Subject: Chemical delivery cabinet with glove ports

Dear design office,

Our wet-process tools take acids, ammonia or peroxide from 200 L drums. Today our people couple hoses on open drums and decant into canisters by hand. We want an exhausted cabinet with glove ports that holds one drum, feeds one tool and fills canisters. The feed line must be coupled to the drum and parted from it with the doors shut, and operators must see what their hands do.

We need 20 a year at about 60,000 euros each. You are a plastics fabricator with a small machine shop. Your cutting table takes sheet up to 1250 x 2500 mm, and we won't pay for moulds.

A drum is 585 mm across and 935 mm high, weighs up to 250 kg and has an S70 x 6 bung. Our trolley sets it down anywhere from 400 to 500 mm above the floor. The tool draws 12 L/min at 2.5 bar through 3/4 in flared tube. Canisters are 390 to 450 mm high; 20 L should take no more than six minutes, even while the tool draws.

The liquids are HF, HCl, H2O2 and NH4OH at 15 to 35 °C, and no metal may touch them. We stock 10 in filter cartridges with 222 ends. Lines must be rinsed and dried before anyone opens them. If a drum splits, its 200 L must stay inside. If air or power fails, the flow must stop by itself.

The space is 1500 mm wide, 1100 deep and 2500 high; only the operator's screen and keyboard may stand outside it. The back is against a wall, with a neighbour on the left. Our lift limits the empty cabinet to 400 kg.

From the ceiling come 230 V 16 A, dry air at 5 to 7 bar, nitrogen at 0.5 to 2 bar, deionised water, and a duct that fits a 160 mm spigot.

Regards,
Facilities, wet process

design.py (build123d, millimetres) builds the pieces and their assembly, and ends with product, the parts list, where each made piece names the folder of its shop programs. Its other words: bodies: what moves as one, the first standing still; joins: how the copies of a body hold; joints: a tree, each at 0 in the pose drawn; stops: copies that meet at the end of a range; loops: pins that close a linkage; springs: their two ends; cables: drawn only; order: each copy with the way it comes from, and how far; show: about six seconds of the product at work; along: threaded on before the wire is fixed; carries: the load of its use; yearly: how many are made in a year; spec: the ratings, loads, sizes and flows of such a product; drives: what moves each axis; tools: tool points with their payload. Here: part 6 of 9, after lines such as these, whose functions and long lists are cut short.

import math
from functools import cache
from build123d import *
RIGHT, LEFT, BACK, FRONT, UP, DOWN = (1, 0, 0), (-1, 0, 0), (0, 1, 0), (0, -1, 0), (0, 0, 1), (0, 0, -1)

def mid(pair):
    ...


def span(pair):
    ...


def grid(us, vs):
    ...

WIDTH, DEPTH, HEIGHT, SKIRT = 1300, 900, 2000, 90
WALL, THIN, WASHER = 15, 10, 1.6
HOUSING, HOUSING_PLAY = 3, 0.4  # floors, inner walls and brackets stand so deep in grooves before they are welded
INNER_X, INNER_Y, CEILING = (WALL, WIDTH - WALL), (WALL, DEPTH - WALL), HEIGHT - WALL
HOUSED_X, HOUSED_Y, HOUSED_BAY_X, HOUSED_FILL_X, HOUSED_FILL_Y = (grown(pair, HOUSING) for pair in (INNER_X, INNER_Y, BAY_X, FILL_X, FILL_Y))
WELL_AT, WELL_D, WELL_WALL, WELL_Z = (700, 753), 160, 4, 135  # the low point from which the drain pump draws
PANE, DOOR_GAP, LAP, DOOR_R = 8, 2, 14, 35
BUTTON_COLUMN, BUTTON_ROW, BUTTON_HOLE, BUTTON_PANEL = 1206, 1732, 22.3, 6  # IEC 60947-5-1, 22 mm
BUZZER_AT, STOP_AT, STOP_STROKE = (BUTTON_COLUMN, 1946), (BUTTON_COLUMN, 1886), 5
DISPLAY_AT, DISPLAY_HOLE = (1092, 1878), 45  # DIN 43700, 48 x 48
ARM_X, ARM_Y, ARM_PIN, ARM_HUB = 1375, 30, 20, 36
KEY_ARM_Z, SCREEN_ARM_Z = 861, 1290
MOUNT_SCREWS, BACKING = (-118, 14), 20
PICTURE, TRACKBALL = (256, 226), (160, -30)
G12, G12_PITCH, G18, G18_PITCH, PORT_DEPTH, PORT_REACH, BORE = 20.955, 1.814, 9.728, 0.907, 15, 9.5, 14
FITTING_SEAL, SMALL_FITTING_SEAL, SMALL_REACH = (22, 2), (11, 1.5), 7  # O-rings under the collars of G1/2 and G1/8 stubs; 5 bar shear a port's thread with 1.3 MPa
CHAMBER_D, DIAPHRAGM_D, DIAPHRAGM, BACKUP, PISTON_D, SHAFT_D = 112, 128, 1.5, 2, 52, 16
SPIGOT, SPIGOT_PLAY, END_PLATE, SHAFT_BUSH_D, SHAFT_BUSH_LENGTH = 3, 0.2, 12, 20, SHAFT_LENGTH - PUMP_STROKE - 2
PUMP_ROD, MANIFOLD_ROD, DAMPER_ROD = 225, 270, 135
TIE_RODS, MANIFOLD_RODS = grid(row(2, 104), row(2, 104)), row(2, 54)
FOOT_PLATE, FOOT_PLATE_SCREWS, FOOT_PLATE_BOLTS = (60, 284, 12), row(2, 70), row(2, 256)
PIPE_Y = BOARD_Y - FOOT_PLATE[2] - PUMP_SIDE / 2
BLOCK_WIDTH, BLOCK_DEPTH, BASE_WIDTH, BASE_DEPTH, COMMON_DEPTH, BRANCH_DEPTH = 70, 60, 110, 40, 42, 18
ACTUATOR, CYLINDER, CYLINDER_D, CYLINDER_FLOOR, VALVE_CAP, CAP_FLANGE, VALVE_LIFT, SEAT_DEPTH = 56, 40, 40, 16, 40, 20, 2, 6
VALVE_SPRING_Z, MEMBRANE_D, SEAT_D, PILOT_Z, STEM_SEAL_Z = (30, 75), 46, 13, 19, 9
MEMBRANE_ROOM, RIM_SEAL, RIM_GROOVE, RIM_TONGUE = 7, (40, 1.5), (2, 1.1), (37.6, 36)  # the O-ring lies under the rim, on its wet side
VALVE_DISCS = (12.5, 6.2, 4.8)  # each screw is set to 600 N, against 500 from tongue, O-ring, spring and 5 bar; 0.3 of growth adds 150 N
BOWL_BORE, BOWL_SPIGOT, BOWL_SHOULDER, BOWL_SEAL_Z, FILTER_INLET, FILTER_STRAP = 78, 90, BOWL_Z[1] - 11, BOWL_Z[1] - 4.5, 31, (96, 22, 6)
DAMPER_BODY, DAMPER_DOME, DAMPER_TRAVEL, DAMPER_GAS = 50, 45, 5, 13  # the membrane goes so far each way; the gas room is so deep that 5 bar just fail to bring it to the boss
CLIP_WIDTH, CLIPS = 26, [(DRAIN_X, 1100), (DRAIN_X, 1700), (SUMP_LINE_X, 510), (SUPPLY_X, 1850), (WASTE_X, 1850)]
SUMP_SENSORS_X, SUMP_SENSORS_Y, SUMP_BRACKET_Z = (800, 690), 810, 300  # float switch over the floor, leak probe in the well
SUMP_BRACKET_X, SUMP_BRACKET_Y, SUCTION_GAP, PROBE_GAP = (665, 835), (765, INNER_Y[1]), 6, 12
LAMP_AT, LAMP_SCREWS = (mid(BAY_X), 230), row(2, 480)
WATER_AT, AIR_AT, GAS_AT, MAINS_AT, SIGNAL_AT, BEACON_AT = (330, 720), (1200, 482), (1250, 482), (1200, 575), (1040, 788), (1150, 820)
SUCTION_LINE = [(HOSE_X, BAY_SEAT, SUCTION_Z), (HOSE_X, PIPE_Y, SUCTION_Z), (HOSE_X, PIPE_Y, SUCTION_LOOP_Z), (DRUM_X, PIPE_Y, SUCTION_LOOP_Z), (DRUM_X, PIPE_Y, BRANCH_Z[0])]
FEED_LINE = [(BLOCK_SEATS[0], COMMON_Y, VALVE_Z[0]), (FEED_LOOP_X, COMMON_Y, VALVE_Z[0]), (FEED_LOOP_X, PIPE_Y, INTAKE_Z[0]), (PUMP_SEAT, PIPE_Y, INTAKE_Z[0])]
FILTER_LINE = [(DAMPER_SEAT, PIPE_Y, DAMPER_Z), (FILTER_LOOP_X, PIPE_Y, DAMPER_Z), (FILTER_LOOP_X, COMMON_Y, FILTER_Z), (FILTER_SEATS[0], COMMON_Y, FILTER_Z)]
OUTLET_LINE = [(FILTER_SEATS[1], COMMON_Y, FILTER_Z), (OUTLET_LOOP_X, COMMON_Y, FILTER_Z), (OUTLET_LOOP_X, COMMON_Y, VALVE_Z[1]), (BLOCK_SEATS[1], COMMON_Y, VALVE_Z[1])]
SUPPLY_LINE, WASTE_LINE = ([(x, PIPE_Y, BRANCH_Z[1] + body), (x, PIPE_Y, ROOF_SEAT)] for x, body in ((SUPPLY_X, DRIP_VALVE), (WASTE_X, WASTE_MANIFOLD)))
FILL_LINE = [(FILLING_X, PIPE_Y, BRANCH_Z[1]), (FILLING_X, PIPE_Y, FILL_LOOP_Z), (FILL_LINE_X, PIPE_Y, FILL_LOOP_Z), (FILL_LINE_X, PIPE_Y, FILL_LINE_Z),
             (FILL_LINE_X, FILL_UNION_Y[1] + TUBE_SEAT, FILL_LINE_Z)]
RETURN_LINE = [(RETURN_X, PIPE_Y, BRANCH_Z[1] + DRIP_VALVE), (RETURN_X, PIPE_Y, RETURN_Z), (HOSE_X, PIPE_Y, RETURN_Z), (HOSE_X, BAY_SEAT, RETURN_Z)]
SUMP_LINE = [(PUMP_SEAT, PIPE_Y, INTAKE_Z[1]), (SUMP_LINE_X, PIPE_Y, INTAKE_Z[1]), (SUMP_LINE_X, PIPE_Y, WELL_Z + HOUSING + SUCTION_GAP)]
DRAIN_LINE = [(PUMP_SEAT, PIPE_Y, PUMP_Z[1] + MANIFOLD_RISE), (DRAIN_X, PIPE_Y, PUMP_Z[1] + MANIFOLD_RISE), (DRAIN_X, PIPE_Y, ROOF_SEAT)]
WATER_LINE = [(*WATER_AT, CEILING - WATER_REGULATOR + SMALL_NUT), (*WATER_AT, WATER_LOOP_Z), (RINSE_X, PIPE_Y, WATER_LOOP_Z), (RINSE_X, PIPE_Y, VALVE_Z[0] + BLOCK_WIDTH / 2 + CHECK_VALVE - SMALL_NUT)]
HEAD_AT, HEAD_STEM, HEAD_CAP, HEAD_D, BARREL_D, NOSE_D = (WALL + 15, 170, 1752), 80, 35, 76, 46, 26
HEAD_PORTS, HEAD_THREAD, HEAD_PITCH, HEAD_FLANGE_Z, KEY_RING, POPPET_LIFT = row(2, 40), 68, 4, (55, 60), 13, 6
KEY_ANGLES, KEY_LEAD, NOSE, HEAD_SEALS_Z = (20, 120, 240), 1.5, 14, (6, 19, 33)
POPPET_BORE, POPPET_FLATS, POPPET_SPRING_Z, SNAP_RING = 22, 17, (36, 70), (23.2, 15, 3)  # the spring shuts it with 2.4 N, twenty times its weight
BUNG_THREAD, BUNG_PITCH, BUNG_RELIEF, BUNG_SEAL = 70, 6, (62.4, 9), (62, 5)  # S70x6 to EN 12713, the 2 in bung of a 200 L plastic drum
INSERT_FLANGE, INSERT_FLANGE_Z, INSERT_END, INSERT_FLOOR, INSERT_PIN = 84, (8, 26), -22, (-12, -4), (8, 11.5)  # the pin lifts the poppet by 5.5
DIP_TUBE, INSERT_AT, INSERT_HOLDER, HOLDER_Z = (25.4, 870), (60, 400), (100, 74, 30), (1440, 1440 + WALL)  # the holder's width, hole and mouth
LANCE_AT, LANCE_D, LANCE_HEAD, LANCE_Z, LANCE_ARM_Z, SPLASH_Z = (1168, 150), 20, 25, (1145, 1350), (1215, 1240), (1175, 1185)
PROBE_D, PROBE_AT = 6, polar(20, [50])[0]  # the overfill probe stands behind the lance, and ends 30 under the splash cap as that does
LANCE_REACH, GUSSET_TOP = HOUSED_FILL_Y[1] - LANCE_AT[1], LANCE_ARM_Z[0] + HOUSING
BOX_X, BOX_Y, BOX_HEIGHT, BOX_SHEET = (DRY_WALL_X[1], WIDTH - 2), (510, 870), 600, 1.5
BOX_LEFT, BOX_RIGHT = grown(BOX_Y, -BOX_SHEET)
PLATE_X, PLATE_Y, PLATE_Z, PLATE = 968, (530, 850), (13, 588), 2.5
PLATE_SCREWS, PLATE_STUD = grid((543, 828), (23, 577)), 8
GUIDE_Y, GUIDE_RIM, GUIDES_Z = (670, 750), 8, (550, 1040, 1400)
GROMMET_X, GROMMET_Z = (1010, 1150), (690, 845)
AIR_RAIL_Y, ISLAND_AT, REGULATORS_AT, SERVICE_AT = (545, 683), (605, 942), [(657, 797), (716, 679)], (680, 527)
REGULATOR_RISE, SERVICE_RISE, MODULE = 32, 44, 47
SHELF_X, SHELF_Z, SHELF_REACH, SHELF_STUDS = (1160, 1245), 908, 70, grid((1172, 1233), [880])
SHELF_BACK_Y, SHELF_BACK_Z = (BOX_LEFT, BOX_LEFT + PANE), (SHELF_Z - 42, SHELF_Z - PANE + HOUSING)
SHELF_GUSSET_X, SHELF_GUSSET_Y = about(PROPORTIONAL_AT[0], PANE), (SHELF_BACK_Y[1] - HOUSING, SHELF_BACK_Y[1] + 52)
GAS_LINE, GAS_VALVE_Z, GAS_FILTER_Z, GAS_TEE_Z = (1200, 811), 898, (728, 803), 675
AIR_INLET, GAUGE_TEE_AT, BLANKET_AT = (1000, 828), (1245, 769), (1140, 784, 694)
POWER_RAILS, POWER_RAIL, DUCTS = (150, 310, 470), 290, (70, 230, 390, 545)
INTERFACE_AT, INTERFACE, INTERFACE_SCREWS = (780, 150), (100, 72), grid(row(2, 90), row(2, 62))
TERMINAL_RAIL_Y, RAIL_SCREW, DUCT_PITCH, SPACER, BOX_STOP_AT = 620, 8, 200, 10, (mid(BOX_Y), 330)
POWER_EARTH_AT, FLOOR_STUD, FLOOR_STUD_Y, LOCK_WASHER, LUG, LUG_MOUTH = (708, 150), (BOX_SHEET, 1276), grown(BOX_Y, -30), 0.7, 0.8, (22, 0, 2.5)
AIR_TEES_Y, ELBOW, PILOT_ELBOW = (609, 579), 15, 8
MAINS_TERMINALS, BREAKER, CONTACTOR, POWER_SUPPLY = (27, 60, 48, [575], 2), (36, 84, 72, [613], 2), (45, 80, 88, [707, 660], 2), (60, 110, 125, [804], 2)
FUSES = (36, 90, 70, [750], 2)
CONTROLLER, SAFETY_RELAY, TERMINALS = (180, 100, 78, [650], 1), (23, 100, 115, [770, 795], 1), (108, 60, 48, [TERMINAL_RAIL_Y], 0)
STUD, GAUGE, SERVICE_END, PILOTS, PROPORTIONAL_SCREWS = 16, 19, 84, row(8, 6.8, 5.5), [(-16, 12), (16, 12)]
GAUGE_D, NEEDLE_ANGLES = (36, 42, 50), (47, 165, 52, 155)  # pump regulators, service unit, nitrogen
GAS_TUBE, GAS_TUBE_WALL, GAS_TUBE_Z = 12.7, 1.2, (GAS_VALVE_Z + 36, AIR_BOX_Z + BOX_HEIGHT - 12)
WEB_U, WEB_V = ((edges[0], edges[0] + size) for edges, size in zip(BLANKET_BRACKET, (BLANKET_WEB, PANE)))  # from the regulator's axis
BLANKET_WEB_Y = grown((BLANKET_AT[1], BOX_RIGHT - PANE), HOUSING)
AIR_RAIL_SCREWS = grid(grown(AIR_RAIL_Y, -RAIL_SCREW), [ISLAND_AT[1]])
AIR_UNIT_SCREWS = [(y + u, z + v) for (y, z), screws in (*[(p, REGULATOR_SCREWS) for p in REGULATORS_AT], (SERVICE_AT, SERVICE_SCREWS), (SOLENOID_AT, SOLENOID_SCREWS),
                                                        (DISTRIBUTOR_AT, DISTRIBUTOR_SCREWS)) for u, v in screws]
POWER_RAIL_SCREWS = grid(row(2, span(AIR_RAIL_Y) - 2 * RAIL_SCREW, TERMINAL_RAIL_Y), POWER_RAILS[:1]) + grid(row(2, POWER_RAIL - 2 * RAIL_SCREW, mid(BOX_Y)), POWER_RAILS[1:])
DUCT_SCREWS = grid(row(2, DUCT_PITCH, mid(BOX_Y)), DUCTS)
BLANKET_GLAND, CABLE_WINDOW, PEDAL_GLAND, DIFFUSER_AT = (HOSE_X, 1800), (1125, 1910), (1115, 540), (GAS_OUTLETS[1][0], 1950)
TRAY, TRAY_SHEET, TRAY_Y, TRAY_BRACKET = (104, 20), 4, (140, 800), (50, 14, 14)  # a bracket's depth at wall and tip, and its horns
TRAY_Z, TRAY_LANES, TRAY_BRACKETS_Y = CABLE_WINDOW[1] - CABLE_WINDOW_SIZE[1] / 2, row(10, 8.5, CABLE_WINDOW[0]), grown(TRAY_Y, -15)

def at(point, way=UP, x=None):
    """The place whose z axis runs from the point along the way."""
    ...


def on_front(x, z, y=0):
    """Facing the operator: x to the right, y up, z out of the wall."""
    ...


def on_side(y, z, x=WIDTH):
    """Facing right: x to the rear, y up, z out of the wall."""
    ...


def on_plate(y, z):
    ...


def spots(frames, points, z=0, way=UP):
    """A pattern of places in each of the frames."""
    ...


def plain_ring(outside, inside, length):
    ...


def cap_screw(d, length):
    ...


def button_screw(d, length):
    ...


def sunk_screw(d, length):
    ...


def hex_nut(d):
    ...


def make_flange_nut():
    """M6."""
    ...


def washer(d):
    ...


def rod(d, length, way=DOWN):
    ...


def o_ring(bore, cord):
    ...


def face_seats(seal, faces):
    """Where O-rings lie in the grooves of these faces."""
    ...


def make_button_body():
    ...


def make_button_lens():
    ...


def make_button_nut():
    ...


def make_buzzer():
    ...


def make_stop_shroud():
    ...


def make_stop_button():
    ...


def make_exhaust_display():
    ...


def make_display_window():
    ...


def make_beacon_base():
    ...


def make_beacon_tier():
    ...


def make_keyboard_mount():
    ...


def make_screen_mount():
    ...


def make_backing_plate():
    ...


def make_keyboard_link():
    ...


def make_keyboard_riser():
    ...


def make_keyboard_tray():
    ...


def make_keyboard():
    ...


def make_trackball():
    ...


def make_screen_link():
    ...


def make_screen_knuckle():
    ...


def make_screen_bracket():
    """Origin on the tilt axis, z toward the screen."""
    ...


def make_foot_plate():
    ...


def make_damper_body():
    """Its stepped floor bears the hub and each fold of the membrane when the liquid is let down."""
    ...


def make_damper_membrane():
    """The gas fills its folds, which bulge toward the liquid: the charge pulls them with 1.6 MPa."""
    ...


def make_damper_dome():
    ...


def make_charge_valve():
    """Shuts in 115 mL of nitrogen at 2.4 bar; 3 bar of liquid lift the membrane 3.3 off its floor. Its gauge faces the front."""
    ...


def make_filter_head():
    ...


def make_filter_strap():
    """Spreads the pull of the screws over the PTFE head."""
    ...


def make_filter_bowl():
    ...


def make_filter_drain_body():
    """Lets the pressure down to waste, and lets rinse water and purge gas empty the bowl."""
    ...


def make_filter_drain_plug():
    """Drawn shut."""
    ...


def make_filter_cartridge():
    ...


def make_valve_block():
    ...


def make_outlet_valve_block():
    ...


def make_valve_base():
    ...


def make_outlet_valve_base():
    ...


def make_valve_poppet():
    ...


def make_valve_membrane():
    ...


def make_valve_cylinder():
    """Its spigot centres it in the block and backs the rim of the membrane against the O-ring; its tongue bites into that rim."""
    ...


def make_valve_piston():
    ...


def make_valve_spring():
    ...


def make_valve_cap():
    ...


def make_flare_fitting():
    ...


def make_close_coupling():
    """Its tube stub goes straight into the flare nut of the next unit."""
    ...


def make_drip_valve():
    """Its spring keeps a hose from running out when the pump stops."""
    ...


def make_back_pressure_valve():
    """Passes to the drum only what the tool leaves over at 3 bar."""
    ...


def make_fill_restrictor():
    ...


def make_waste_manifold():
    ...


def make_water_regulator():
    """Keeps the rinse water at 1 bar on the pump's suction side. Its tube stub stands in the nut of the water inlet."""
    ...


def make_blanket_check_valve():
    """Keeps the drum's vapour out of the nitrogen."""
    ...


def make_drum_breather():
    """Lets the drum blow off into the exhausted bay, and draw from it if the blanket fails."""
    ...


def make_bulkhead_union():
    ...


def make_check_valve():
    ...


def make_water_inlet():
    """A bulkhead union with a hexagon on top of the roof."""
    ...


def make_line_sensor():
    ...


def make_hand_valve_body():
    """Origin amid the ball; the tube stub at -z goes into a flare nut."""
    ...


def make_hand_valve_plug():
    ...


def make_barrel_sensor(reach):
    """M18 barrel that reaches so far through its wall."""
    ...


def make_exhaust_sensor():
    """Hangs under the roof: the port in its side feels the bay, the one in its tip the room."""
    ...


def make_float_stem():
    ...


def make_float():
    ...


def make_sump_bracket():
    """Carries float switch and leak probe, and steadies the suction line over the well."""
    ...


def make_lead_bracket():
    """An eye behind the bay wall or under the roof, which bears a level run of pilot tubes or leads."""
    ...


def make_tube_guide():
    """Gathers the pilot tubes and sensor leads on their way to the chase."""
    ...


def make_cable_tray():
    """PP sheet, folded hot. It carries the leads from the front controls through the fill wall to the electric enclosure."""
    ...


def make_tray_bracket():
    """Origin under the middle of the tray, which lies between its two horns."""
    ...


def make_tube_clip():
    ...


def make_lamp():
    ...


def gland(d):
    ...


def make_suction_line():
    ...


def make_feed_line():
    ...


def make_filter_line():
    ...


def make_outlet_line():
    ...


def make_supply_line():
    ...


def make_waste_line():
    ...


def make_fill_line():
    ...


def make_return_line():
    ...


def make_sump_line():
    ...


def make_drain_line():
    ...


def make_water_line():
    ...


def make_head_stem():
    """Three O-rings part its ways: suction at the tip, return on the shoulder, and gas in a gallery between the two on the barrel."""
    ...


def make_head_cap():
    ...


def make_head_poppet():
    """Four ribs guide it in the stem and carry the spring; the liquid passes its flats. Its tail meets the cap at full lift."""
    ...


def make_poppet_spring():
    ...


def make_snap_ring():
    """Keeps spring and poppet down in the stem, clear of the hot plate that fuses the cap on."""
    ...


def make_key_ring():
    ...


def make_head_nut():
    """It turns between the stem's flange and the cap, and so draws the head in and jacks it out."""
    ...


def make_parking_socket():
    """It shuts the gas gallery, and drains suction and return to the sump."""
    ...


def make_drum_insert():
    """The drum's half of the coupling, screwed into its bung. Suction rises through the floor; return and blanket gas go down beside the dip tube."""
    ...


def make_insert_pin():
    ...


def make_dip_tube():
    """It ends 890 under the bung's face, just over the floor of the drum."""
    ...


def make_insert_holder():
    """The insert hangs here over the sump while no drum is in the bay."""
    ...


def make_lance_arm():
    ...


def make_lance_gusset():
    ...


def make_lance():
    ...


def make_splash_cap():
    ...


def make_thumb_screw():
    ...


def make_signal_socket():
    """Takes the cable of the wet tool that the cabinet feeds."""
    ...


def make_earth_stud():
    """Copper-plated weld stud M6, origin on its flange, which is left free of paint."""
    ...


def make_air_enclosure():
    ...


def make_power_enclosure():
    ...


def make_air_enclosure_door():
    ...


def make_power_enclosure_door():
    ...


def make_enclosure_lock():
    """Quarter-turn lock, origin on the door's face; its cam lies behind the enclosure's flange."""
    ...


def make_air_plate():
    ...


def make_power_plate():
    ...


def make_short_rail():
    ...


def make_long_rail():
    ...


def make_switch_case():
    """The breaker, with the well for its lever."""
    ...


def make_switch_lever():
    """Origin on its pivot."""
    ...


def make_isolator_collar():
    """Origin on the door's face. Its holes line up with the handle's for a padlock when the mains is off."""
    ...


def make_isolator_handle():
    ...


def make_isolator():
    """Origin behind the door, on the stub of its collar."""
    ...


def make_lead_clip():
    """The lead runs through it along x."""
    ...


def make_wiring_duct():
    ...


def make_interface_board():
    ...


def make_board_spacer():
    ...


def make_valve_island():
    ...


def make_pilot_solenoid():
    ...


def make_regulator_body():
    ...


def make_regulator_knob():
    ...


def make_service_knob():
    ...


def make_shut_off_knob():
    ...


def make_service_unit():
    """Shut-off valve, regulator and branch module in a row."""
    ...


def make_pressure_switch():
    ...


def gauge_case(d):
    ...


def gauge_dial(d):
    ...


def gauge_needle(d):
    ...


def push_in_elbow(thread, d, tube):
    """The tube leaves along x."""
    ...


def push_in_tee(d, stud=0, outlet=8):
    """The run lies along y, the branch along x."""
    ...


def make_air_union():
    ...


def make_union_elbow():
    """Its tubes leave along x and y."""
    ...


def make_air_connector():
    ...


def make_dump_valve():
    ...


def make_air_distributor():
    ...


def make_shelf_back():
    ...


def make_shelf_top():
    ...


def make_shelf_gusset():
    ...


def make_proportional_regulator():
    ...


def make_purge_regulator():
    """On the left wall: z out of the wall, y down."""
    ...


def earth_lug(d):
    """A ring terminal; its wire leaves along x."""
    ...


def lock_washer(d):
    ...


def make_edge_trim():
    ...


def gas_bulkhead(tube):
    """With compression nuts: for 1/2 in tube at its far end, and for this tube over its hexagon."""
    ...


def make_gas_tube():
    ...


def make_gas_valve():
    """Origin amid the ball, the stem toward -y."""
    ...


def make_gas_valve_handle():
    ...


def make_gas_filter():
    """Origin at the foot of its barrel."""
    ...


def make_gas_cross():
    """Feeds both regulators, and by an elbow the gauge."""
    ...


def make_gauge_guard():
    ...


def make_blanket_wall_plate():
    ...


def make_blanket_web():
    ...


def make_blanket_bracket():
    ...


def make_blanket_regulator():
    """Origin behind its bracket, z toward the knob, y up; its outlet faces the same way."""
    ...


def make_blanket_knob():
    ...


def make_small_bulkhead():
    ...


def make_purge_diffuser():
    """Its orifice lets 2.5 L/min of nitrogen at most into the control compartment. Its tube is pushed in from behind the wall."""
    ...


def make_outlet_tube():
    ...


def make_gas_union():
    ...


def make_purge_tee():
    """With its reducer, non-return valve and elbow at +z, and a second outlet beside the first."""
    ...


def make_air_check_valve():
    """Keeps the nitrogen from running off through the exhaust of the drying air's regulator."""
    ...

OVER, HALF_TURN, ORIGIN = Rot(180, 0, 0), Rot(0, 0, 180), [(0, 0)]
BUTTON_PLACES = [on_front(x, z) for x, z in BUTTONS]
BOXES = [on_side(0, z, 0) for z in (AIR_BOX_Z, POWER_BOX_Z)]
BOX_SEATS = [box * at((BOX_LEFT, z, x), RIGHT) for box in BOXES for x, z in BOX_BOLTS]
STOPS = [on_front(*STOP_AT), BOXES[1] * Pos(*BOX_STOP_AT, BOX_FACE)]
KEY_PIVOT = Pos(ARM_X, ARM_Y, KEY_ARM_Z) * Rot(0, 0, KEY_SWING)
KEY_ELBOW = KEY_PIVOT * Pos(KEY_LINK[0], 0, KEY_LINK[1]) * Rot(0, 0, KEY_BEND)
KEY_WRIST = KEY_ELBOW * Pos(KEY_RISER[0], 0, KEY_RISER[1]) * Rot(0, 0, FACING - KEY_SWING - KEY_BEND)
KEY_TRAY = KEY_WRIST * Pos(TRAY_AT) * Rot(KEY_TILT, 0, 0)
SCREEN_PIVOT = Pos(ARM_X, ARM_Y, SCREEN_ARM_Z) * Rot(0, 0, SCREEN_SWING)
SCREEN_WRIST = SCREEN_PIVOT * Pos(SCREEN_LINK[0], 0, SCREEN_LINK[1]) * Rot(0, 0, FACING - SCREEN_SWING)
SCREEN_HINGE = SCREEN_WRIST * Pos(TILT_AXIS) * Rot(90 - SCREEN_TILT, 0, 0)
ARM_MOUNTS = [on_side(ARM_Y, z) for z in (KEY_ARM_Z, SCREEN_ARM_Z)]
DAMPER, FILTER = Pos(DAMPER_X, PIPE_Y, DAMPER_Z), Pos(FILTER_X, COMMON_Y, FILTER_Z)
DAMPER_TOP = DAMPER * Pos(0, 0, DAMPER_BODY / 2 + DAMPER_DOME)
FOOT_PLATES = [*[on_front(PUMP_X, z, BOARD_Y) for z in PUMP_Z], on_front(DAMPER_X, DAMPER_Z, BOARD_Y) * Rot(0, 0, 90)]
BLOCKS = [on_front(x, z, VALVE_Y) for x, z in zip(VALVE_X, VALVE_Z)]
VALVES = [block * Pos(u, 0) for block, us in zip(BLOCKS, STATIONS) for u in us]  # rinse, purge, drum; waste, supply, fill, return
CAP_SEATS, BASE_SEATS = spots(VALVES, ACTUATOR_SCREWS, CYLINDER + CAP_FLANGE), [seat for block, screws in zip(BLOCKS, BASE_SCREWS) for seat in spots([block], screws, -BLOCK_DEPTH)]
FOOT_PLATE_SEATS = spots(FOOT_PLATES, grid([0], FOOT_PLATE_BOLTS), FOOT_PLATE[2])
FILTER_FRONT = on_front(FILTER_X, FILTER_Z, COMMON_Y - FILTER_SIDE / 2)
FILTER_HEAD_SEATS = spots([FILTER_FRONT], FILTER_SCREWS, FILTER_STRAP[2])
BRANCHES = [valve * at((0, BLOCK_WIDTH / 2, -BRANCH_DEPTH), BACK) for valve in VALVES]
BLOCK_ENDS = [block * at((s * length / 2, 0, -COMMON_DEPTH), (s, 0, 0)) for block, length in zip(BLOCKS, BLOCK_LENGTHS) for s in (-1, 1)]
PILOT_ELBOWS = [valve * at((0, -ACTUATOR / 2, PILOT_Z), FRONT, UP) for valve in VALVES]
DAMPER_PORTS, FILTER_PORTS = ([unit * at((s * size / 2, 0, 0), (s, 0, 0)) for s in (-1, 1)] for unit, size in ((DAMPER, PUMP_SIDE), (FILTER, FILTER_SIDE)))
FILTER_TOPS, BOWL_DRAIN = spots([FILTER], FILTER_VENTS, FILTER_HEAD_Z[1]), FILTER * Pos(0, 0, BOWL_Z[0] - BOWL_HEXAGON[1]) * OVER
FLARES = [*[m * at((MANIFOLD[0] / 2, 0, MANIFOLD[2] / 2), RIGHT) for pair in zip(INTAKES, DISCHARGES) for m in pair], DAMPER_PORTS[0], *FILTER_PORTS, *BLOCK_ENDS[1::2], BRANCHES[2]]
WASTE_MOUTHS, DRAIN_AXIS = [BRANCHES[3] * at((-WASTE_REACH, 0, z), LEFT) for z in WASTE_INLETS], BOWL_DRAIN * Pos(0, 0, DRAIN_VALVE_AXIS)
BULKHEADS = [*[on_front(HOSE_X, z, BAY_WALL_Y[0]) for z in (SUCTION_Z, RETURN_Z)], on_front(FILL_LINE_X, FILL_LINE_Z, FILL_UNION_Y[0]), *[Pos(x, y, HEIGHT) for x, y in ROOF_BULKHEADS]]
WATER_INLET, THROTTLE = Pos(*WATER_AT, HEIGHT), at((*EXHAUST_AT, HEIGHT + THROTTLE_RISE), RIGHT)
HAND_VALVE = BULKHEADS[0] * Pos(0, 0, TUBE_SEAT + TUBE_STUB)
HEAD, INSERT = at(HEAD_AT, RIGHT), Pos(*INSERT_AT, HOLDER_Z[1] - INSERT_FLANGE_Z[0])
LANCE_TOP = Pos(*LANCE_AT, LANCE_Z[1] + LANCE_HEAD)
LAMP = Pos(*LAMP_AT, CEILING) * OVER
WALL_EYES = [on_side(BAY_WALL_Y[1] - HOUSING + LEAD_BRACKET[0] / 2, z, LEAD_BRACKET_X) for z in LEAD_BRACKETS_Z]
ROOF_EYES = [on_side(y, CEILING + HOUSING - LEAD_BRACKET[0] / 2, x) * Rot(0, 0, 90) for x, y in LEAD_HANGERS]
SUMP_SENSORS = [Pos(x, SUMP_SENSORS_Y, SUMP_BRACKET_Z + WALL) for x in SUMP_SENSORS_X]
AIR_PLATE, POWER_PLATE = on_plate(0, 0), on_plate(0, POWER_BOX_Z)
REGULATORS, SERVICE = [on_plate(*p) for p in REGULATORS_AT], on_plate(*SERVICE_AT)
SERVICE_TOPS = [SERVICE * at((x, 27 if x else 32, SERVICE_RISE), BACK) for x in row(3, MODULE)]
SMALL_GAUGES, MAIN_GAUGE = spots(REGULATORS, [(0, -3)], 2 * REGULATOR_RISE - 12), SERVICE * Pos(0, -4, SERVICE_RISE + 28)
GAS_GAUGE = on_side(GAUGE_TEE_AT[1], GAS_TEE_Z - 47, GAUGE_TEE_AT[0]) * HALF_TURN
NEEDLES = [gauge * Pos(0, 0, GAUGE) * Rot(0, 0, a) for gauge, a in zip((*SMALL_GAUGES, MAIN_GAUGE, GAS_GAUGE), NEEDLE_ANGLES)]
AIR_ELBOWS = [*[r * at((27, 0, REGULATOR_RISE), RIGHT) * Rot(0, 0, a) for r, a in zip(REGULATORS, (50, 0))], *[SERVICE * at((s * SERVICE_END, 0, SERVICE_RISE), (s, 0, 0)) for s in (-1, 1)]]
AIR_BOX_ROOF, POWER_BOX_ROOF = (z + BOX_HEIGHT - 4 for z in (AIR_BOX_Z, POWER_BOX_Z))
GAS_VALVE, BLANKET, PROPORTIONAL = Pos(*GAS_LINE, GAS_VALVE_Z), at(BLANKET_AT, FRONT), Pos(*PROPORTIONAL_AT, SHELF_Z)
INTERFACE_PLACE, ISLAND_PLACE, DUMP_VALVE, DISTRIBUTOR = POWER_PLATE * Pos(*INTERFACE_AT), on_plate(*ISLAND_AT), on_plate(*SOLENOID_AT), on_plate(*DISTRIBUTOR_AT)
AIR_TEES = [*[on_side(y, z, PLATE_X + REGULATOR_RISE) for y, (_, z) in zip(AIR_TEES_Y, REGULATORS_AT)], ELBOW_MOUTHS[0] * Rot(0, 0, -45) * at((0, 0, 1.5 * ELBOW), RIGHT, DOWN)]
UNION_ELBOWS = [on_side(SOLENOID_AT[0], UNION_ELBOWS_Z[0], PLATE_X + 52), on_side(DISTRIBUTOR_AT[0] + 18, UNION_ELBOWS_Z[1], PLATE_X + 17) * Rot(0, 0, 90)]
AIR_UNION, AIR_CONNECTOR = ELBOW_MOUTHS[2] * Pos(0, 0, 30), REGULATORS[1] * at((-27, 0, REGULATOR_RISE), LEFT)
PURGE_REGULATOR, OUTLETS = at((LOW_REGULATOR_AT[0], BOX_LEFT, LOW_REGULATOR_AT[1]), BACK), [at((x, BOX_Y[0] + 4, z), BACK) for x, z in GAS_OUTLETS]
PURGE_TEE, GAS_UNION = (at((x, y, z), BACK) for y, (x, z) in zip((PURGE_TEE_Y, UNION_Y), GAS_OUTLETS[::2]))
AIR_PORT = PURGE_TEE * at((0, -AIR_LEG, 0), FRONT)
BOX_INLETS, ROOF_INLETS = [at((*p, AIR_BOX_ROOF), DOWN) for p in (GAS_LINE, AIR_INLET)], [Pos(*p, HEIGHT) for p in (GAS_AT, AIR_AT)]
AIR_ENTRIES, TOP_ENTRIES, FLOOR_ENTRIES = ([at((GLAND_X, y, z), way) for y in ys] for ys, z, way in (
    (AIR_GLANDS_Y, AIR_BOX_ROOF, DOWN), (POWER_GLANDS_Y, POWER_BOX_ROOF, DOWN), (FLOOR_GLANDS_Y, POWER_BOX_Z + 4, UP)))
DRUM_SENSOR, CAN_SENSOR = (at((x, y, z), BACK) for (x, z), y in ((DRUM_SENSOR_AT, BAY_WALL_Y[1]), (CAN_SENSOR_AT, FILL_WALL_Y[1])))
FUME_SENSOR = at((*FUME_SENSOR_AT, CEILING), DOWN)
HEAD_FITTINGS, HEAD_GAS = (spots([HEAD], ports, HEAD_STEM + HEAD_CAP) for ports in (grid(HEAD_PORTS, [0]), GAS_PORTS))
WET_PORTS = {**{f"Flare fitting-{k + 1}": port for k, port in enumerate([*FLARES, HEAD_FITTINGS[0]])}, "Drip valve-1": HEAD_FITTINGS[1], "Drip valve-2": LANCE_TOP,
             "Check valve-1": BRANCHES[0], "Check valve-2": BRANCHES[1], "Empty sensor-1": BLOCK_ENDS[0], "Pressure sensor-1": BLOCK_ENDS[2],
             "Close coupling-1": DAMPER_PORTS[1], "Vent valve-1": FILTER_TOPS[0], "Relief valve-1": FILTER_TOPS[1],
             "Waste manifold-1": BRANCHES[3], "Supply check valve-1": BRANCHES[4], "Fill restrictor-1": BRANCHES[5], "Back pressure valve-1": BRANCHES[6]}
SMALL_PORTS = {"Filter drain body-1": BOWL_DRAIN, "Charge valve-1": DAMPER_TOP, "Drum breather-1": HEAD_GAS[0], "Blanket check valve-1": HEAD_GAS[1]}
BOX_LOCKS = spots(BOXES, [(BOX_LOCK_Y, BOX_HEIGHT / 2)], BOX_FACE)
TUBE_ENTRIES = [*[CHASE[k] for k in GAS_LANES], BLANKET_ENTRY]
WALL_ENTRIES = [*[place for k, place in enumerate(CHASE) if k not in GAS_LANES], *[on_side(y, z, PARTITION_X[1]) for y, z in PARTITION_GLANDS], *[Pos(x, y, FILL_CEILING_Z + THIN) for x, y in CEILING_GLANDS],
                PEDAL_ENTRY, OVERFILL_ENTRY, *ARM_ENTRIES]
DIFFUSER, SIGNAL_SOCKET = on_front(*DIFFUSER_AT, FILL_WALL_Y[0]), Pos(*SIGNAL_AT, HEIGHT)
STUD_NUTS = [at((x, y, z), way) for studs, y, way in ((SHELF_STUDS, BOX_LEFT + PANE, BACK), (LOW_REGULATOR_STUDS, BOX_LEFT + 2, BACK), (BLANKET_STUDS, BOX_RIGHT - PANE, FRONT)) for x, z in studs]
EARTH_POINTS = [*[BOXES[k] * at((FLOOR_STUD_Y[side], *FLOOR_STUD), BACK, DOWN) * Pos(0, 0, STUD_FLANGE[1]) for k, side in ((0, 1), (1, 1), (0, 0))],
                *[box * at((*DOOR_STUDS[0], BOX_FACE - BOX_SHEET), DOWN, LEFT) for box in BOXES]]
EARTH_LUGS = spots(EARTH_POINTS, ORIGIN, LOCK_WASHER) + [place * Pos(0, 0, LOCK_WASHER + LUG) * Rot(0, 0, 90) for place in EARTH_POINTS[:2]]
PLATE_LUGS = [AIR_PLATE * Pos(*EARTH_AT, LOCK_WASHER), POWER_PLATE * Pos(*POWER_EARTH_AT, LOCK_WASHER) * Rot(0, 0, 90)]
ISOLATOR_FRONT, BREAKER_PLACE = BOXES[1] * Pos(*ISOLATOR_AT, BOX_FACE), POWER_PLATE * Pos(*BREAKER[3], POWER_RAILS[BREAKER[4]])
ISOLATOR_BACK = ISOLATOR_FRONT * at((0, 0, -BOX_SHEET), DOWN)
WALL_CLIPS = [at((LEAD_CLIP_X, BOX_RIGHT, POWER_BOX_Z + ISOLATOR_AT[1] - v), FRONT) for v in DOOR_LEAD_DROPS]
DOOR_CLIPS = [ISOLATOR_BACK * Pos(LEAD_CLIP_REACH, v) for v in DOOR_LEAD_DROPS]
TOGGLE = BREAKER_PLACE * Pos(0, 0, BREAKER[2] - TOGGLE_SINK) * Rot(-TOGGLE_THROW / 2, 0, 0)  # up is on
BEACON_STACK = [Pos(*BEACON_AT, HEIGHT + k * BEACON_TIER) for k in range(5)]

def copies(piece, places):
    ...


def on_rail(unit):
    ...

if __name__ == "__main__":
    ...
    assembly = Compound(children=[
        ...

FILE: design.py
        *copies(make_foot_plate(), FOOT_PLATES),  # Foot plate
        *copies(sunk_screw(8, 30), spots(FOOT_PLATES, grid([0], FOOT_PLATE_SCREWS), 0, DOWN)),  # Foot plate screw
        *copies(washer(8), FOOT_PLATE_SEATS),  # Backboard washer
        *copies(cap_screw(8, 30), spots(FOOT_PLATE_SEATS, ORIGIN, WASHER)),  # Backboard screw
        DAMPER * make_damper_body(),  # Damper body-1
        DAMPER * Pos(0, 0, DAMPER_BODY / 2 + SPIGOT + DIAPHRAGM) * OVER * make_damper_membrane(),  # Damper membrane-1
        DAMPER * Pos(0, 0, DAMPER_BODY / 2) * make_damper_dome(),  # Damper dome-1
        DAMPER_TOP * make_charge_valve(),  # Charge valve-1
        *copies(rod(8, DAMPER_ROD), spots([DAMPER], TIE_RODS, (DAMPER_DOME - END_PLATE + DAMPER_ROD) / 2)),  # Damper rod
        FILTER * make_filter_head(),  # Filter head-1
        FILTER * make_filter_bowl(),  # Filter bowl-1
        FILTER * make_filter_cartridge(),  # Filter cartridge-1
        BOWL_DRAIN * make_filter_drain_body(),  # Filter drain body-1
        DRAIN_AXIS * make_filter_drain_plug(),  # Filter drain plug-1
        FILTER_TOPS[0] * make_check_valve(),  # Vent valve-1
        FILTER_TOPS[1] * make_check_valve(),  # Relief valve-1
        FILTER * Pos(0, 0, BOWL_SEAL_Z) * o_ring(85, 3),  # Bowl seal-1
        FILTER_FRONT * make_filter_strap(),  # Filter strap-1
        *copies(washer(8), FILTER_HEAD_SEATS),  # Filter washer
        *copies(cap_screw(8, 140), spots(FILTER_HEAD_SEATS, ORIGIN, WASHER)),  # Filter screw
        BLOCKS[0] * Pos(0, 0, -BLOCK_DEPTH - BASE_DEPTH) * make_valve_base(),  # Valve base-1
        BLOCKS[1] * Pos(0, 0, -BLOCK_DEPTH - BASE_DEPTH) * make_outlet_valve_base(),  # Outlet valve base-1
        *copies(washer(6), BASE_SEATS),  # Valve base washer
        *copies(cap_screw(6, 55), spots(BASE_SEATS, ORIGIN, WASHER)),  # Valve base screw
        BLOCKS[0] * make_valve_block(),  # Valve block-1
        BLOCKS[1] * make_outlet_valve_block(),  # Outlet valve block-1
        *copies(make_valve_poppet(), VALVES),  # Valve poppet
        *copies(make_valve_membrane(), VALVES),  # Valve membrane
        *copies(o_ring(*RIM_SEAL), spots(VALVES, ORIGIN, -RIM_GROOVE[1] / 2)),  # Rim seal
        *copies(make_valve_cylinder(), VALVES),  # Valve cylinder
        *copies(make_valve_piston(), VALVES),  # Valve piston
        *copies(o_ring(12, 2), spots(VALVES, ORIGIN, STEM_SEAL_Z)),  # Stem seal
        *copies(o_ring(36, 2), spots(VALVES, ORIGIN, VALVE_SPRING_Z[0] - 4)),  # Piston seal
        *copies(make_valve_spring(), spots(VALVES, ORIGIN, VALVE_SPRING_Z[0])),  # Valve spring
        *copies(make_valve_cap(), spots(VALVES, ORIGIN, CYLINDER)),  # Valve cap
        *copies(washer(6), CAP_SEATS),  # Valve washer

        *copies(plain_ring(*VALVE_DISCS), spots(CAP_SEATS, ORIGIN, WASHER)),  # Valve disc stack
        *copies(cap_screw(6, 150), spots(CAP_SEATS, ORIGIN, WASHER + VALVE_DISCS[2])),  # Valve screw
        *copies(push_in_elbow(5, PILOT_ELBOW, 4), PILOT_ELBOWS),  # Pilot elbow
        *copies(make_check_valve(), BRANCHES[:2]),  # Check valve
        BLOCK_ENDS[0] * make_line_sensor(),  # Empty sensor-1
        BLOCK_ENDS[2] * make_line_sensor(),  # Pressure sensor-1
        *copies(make_flare_fitting(), [*FLARES, HEAD_FITTINGS[0]]),  # Flare fitting
        *copies(make_drip_valve(), [HEAD_FITTINGS[1], LANCE_TOP]),  # Drip valve
        DAMPER_PORTS[1] * make_close_coupling(),  # Close coupling-1
        BRANCHES[3] * make_waste_manifold(),  # Waste manifold-1
        BRANCHES[4] * make_drip_valve(),  # Supply check valve-1
        BRANCHES[5] * make_fill_restrictor(),  # Fill restrictor-1
        BRANCHES[6] * make_back_pressure_valve(),  # Back pressure valve-1
        *copies(o_ring(*FITTING_SEAL), face_seats(FITTING_SEAL, WET_PORTS.values())),  # Fitting seal
        *copies(o_ring(*SMALL_FITTING_SEAL), face_seats(SMALL_FITTING_SEAL, SMALL_PORTS.values())),  # Small fitting seal
        *copies(make_bulkhead_union(), BULKHEADS),  # Bulkhead union
        WATER_INLET * make_water_inlet(),  # Water inlet-1
        at((*WATER_AT, CEILING), DOWN) * make_water_regulator(),  # Water regulator-1
        Pos(SUCTION_LINE[0]) * make_suction_line(),  # Suction line-1
        Pos(FEED_LINE[0]) * make_feed_line(),  # Feed line-1
        Pos(FILTER_LINE[0]) * make_filter_line(),  # Filter line-1
        Pos(OUTLET_LINE[0]) * make_outlet_line(),  # Outlet line-1
        Pos(SUPPLY_LINE[0]) * make_supply_line(),  # Supply line-1
        Pos(WASTE_LINE[0]) * make_waste_line(),  # Waste line-1
        Pos(FILL_LINE[0]) * make_fill_line(),  # Fill line-1
        Pos(RETURN_LINE[0]) * make_return_line(),  # Return line-1
        Pos(SUMP_LINE[0]) * make_sump_line(),  # Sump line-1
        Pos(DRAIN_LINE[0]) * make_drain_line(),  # Drain line-1
        Pos(WATER_LINE[0]) * make_water_line(),  # Water line-1
        *copies(make_tube_clip(), [Pos(x, PIPE_Y, z) for x, z in CLIPS]),  # Tube clip
        *copies(make_tube_guide(), [Pos(0, 0, z) for z in GUIDES_Z]),  # Tube guide
        *copies(make_lead_bracket(), WALL_EYES + ROOF_EYES),  # Lead bracket
        Pos(CABLE_WINDOW[0], mid(TRAY_Y), TRAY_Z) * make_cable_tray(),  # Cable tray-1
        *copies(make_tray_bracket(), [on_front(CABLE_WINDOW[0], TRAY_Z, y + THIN / 2) for y in TRAY_BRACKETS_Y]),  # Tray bracket
        HAND_VALVE * make_hand_valve_body(),  # Hand valve body-1
        HAND_VALVE * make_hand_valve_plug(),  # Hand valve plug-1
        Pos(0, 0, SUMP_BRACKET_Z) * make_sump_bracket(),  # Sump bracket-1
        SUMP_SENSORS[0] * make_float_stem(),  # Float switch-1
        SUMP_SENSORS[0] * make_float(),  # Float-1
        SUMP_SENSORS[1] * make_barrel_sensor(SUMP_BRACKET_Z + WALL - WELL_Z - HOUSING - PROBE_GAP),  # Leak sensor-1
        DRUM_SENSOR * make_barrel_sensor(20),  # Drum sensor-1
        CAN_SENSOR * make_barrel_sensor(20),  # Canister sensor-1
        FUME_SENSOR * make_exhaust_sensor(),  # Exhaust sensor-1
        LAMP * make_lamp(),  # Lamp-1
        *copies(button_screw(4, 12), spots([LAMP], grid(LAMP_SCREWS, [0]), 3)),  # Lamp screw
        HEAD * make_parking_socket(),  # Parking socket-1
        HEAD * make_head_stem(),  # Head stem-1
        HEAD * Pos(0, 0, HEAD_STEM) * make_head_cap(),  # Head cap-1
        HEAD * make_head_poppet(),  # Head poppet-1
        HEAD * Pos(0, 0, POPPET_SPRING_Z[0]) * make_poppet_spring(),  # Poppet spring-1
        HEAD * Pos(0, 0, POPPET_SPRING_Z[1]) * make_snap_ring(),  # Snap ring-1
        HEAD * Pos(0, 0, HEAD_FLANGE_Z[0] - KEY_RING) * make_key_ring(),  # Key ring-1
        HEAD * make_head_nut(),  # Head nut-1
        HEAD * Pos(0, 0, HEAD_SEALS_Z[0]) * o_ring(22, 2),  # Nose seal-1
        *copies(o_ring(42, 2), [HEAD * Pos(0, 0, z) for z in HEAD_SEALS_Z[1:]]),  # Barrel seal
        HEAD_GAS[0] * make_drum_breather(),  # Drum breather-1
        HEAD_GAS[1] * make_blanket_check_valve(),  # Blanket check valve-1
        Pos(*INSERT_AT, HOLDER_Z[0]) * make_insert_holder(),  # Insert holder-1
        INSERT * make_drum_insert(),  # Drum insert-1
        INSERT * Pos(0, 0, INSERT_FLOOR[1]) * make_insert_pin(),  # Insert pin-1
        INSERT * Pos(0, 0, INSERT_FLOOR[0] - DIP_TUBE[1]) * make_dip_tube(),  # Dip tube-1
        INSERT * Pos(0, 0, INSERT_FLANGE_Z[0] - BUNG_SEAL[1] / 2) * o_ring(*BUNG_SEAL),  # Bung seal-1
        Pos(*LANCE_AT, LANCE_ARM_Z[0]) * make_lance_arm(),  # Lance arm-1
        on_side(HOUSED_FILL_Y[1], GUSSET_TOP, LANCE_AT[0] - THIN / 2) * make_lance_gusset(),  # Lance gusset-1
        Pos(*LANCE_AT, LANCE_Z[0]) * make_lance(),  # Lance-1
        Pos(*LANCE_AT, SPLASH_Z[0]) * make_splash_cap(),  # Splash cap-1
        Pos(*LANCE_AT, LANCE_Z[0]) * Pos(*PROBE_AT) * rod(PROBE_D, span(LANCE_Z) + LANCE_HEAD, UP),  # Overfill probe-1
        on_front(LANCE_AT[0], mid(LANCE_ARM_Z), LANCE_AT[1] - LANCE_D / 2 + 0.1 - 20) * make_thumb_screw(),  # Thumb screw-1
        BOXES[0] * make_air_enclosure(),  # Air enclosure-1
        BOXES[1] * make_power_enclosure(),  # Power enclosure-1
        BOXES[0] * make_air_enclosure_door(),  # Air enclosure door-1
        BOXES[1] * make_power_enclosure_door(),  # Power enclosure door-1
        BOX_LOCKS[0] * make_enclosure_lock(),  # Air enclosure lock-1
        BOX_LOCKS[1] * make_enclosure_lock(),  # Power enclosure lock-1
        *copies(washer(8), BOX_SEATS),  # Enclosure washer
        *copies(cap_screw(8, 20), spots(BOX_SEATS, ORIGIN, WASHER)),  # Enclosure bolt
        BOXES[0] * Pos(0, 0, PLATE_X - PLATE) * make_air_plate(),  # Air plate-1
        BOXES[1] * Pos(0, 0, PLATE_X - PLATE) * make_power_plate(),  # Power plate-1
        *copies(make_flange_nut(), spots(BOXES, PLATE_SCREWS, PLATE_X)),  # Plate nut
        *copies(gland(12), AIR_ENTRIES + TOP_ENTRIES + FLOOR_ENTRIES),  # Enclosure gland
        *copies(gland(12), WALL_ENTRIES),  # Wall gland
        *copies(gland(16), TUBE_ENTRIES),  # Tube gland
        *copies(gland(20), [Pos(*MAINS_AT, HEIGHT), at((*MAINS_AT, POWER_BOX_ROOF), DOWN)]),  # Mains gland
        SIGNAL_SOCKET * make_signal_socket(),  # Signal socket-1
        at((mid(GROMMET_X), BOX_LEFT, mid(GROMMET_Z)), BACK) * make_edge_trim(),  # Edge trim-1
        *copies(make_short_rail(), [on_plate(mid(AIR_RAIL_Y), ISLAND_AT[1]), POWER_PLATE * Pos(TERMINAL_RAIL_Y, POWER_RAILS[0])]),  # Short rail
        *copies(make_long_rail(), spots([POWER_PLATE], grid([mid(BOX_Y)], POWER_RAILS[1:]))),  # Long rail
        *copies(button_screw(4, 6), spots([AIR_PLATE], AIR_RAIL_SCREWS, 1) + spots([POWER_PLATE], POWER_RAIL_SCREWS, 1)),  # Rail screw
        *copies(button_screw(4, 6), spots([AIR_PLATE], AIR_UNIT_SCREWS, 2) + spots([POWER_PLATE], DUCT_SCREWS, 2)),  # Unit screw
        *copies(make_earth_stud(), spots(EARTH_POINTS[:3], ORIGIN, 0, DOWN)),  # Earth stud
        *copies(lock_washer(6), EARTH_POINTS),  # Earth washer
        *copies(earth_lug(6), EARTH_LUGS),  # Earth lug
        *copies(hex_nut(6), spots(EARTH_LUGS[5:] + EARTH_LUGS[2:5], ORIGIN, LUG)),  # Earth nut
        *copies(lock_washer(4), spots(PLATE_LUGS, ORIGIN, -LOCK_WASHER)),  # Plate earth washer
        *copies(earth_lug(4), PLATE_LUGS),  # Plate earth lug
        *copies(button_screw(4, 6), spots(PLATE_LUGS, ORIGIN, LUG)),  # Plate earth screw
        ISLAND_PLACE * make_valve_island(),  # Valve island-1
        *copies(make_pilot_solenoid(), spots([ISLAND_PLACE], grid(PILOTS, [34]), 40)),  # Pilot solenoid
        *copies(make_regulator_body(), REGULATORS),  # Pump regulator
        *copies(make_regulator_knob(), spots(REGULATORS, [(0, 27)], REGULATOR_RISE, BACK)),  # Regulator knob
        SERVICE * make_service_unit(),  # Air service unit-1
        SERVICE_TOPS[0] * make_pressure_switch(),  # Air pressure switch-1
        SERVICE_TOPS[1] * make_service_knob(),  # Service knob-1
        SERVICE_TOPS[2] * make_shut_off_knob(),  # Shut off knob-1
        *copies(gauge_case(GAUGE_D[0]), SMALL_GAUGES),  # Small gauge
        *copies(gauge_dial(GAUGE_D[0]), spots(SMALL_GAUGES, ORIGIN, GAUGE - 1)),  # Small dial
        *copies(gauge_needle(GAUGE_D[0]), NEEDLES[:2]),  # Small needle
        MAIN_GAUGE * gauge_case(GAUGE_D[1]),  # Main gauge-1
        MAIN_GAUGE * Pos(0, 0, GAUGE - 1) * gauge_dial(GAUGE_D[1]),  # Main dial-1
        NEEDLES[2] * gauge_needle(GAUGE_D[1]),  # Main needle-1
        GAS_GAUGE * gauge_case(GAUGE_D[2]),  # Gas gauge-1
        GAS_GAUGE * Pos(0, 0, GAUGE - 1) * gauge_dial(GAUGE_D[2]),  # Gas dial-1
        NEEDLES[3] * Pos(0, 0, 1) * gauge_needle(GAUGE_D[2]),  # Gas needle-1
        GAS_GAUGE * Pos(0, 0, GAUGE) * Rot(0, 0, 270) * gauge_needle(GAUGE_D[2]),  # Gas pointer-1
        *copies(push_in_elbow(G18, ELBOW, 8), [AIR_ELBOWS[0], *AIR_ELBOWS[2:]]),  # Air elbow
        AIR_ELBOWS[1] * push_in_elbow(G18, ELBOW, 6),  # Small air elbow-1
        AIR_TEES[0] * push_in_tee(ELBOW, 7),  # Stud tee-1
        AIR_TEES[1] * push_in_tee(ELBOW),  # Air tee-1
        AIR_TEES[2] * push_in_tee(ELBOW, outlet=6),  # Reducing tee-1
        AIR_UNION * make_air_union(),  # Air union-1
        *copies(make_union_elbow(), UNION_ELBOWS),  # Union elbow
        AIR_CONNECTOR * make_air_connector(),  # Air connector-1
        DUMP_VALVE * make_dump_valve(),  # Dump valve-1
        DISTRIBUTOR * make_air_distributor(),  # Air distributor-1
        on_front(0, 0, SHELF_BACK_Y[1]) * make_shelf_back(),  # Shelf back-1
        Pos(0, 0, SHELF_Z - PANE) * make_shelf_top(),  # Shelf top-1
        on_side(SHELF_GUSSET_Y[0], SHELF_BACK_Z[1], SHELF_GUSSET_X[0]) * make_shelf_gusset(),  # Shelf gusset-1
        PROPORTIONAL * make_proportional_regulator(),  # Proportional regulator-1
        *copies(button_screw(4, 16), spots([PROPORTIONAL], PROPORTIONAL_SCREWS, -PANE, DOWN)),  # Regulator screw
        PURGE_REGULATOR * make_purge_regulator(),  # Purge regulator-1
        *copies(hex_nut(6), STUD_NUTS),  # Stud nut
        *copies(gas_bulkhead(GAS_TUBE), [BOX_INLETS[0], *ROOF_INLETS]),  # Gas bulkhead
        BOX_INLETS[1] * gas_bulkhead(8),  # Reducing bulkhead-1
        Pos(*GAS_LINE, GAS_TUBE_Z[0]) * make_gas_tube(),  # Gas tube-1
        GAS_VALVE * make_gas_valve(),  # Gas valve-1
        GAS_VALVE * make_gas_valve_handle(),  # Gas valve handle-1
        Pos(*GAS_LINE, GAS_FILTER_Z[0]) * make_gas_filter(),  # Gas filter-1
        Pos(*GAS_LINE, GAS_TEE_Z) * make_gas_cross(),  # Gas cross-1
        Pos(*GAUGE_TEE_AT, GAS_TEE_Z) * make_gauge_guard(),  # Gauge guard-1
        on_front(0, 0, BOX_RIGHT) * make_blanket_wall_plate(),  # Blanket wall plate-1
        Pos(BLANKET_AT[0] + mid(WEB_U), mid(BLANKET_WEB_Y), BLANKET_AT[2] + WEB_V[0]) * make_blanket_web(),  # Blanket web-1
        BLANKET * make_blanket_bracket(),  # Blanket bracket-1
        BLANKET * make_blanket_regulator(),  # Blanket regulator-1
        BLANKET * Pos(0, 0, PANE) * make_button_nut(),  # Blanket nut-1
        BLANKET * Pos(0, 0, 16) * make_blanket_knob(),  # Blanket knob-1
        *copies(make_small_bulkhead(), OUTLETS),  # Gas outlet
        DIFFUSER * make_purge_diffuser(),  # Purge diffuser-1
        *copies(make_outlet_tube(), OUTLETS),  # Outlet tube
        PURGE_TEE * make_purge_tee(),  # Purge tee-1
        AIR_PORT * make_air_check_valve(),  # Air check valve-1
        GAS_UNION * make_gas_union(),  # Gas union-1
        *copies(make_wiring_duct(), spots([POWER_PLATE], grid([mid(BOX_Y)], DUCTS))),  # Wiring duct
        ISOLATOR_BACK * make_isolator(),  # Isolator-1
        *copies(make_lead_clip(), WALL_CLIPS + DOOR_CLIPS),  # Lead clip
        ISOLATOR_FRONT * make_isolator_collar(),  # Isolator collar-1
        ISOLATOR_FRONT * make_isolator_handle(),  # Isolator lever-1
        *on_rail(MAINS_TERMINALS),  # Mains terminal block
        BREAKER_PLACE * make_switch_case(),  # Circuit breaker-1

        TOGGLE * make_switch_lever(),  # Circuit breaker lever-1
        *on_rail(CONTACTOR),  # Contactor
        *on_rail(POWER_SUPPLY),  # Power supply
        *on_rail(FUSES),  # Fuse unit
        *on_rail(CONTROLLER),  # Controller
        *on_rail(SAFETY_RELAY),  # Safety relay
        *on_rail(TERMINALS),  # Terminal row
        *copies(make_board_spacer(), spots([INTERFACE_PLACE], INTERFACE_SCREWS)),  # Board spacer
        INTERFACE_PLACE * Pos(0, 0, SPACER) * make_interface_board(),  # Interface board-1
        *copies(button_screw(3, 6), spots([INTERFACE_PLACE], INTERFACE_SCREWS, SPACER + 1.6)),  # Board screw
        *copies(make_button_body(), BUTTON_PLACES),  # Button body
        BUTTON_PLACES[0] * make_button_lens(),  # Off button-1
        BUTTON_PLACES[1] * make_button_lens(),  # On button-1
        BUTTON_PLACES[2] * make_button_lens(),  # Reset button-1
        BUTTON_PLACES[3] * make_button_lens(),  # Service lamp-1
        BUTTON_PLACES[4] * make_button_lens(),  # Fault lamp-1
        BUTTON_PLACES[5] * make_button_lens(),  # Ready lamp-1
        on_front(*BUZZER_AT) * make_buzzer(),  # Buzzer-1
        *copies(make_stop_shroud(), STOPS),  # Emergency stop shroud
        *copies(make_stop_button(), STOPS),  # Emergency stop button
        *copies(make_button_nut(), spots([*BUTTON_PLACES, on_front(*BUZZER_AT), STOPS[0]], ORIGIN, -BUTTON_PANEL, DOWN) + spots(STOPS[1:], ORIGIN, -BOX_SHEET, DOWN)),  # Button nut
        on_front(*DISPLAY_AT) * make_exhaust_display(),  # Exhaust display-1
        on_front(*DISPLAY_AT, -5) * make_display_window(),  # Display window-1
        BEACON_STACK[0] * make_beacon_base(),  # Beacon base-1
        BEACON_STACK[1] * make_beacon_tier(),  # Green tier-1
        BEACON_STACK[2] * make_beacon_tier(),  # Blue tier-1
        BEACON_STACK[3] * make_beacon_tier(),  # Yellow tier-1
        BEACON_STACK[4] * make_beacon_tier(),  # Red tier-1
        *copies(make_backing_plate(), spots(ARM_MOUNTS, ORIGIN, -WALL - BACKING)),  # Backing plate
        *copies(cap_screw(8, 40), spots(ARM_MOUNTS, grid([0], MOUNT_SCREWS), 8)),  # Mount screw
        Pos(ARM_X, ARM_Y, KEY_ARM_Z) * make_keyboard_mount(),  # Keyboard mount-1
        KEY_PIVOT * make_keyboard_link(),  # Keyboard link-1
        KEY_ELBOW * make_keyboard_riser(),  # Keyboard riser-1
        KEY_WRIST * make_keyboard_tray(),  # Keyboard tray-1
        KEY_TRAY * make_keyboard(),  # Keyboard-1
        KEY_TRAY * Pos(*TRACKBALL, 10) * make_trackball(),  # Trackball-1
        Pos(ARM_X, ARM_Y, SCREEN_ARM_Z) * make_screen_mount(),  # Screen mount-1
        SCREEN_PIVOT * make_screen_link(),  # Screen link-1
        SCREEN_WRIST * make_screen_knuckle(),  # Screen knuckle-1
        SCREEN_HINGE * make_screen_bracket(),  # Screen bracket-1
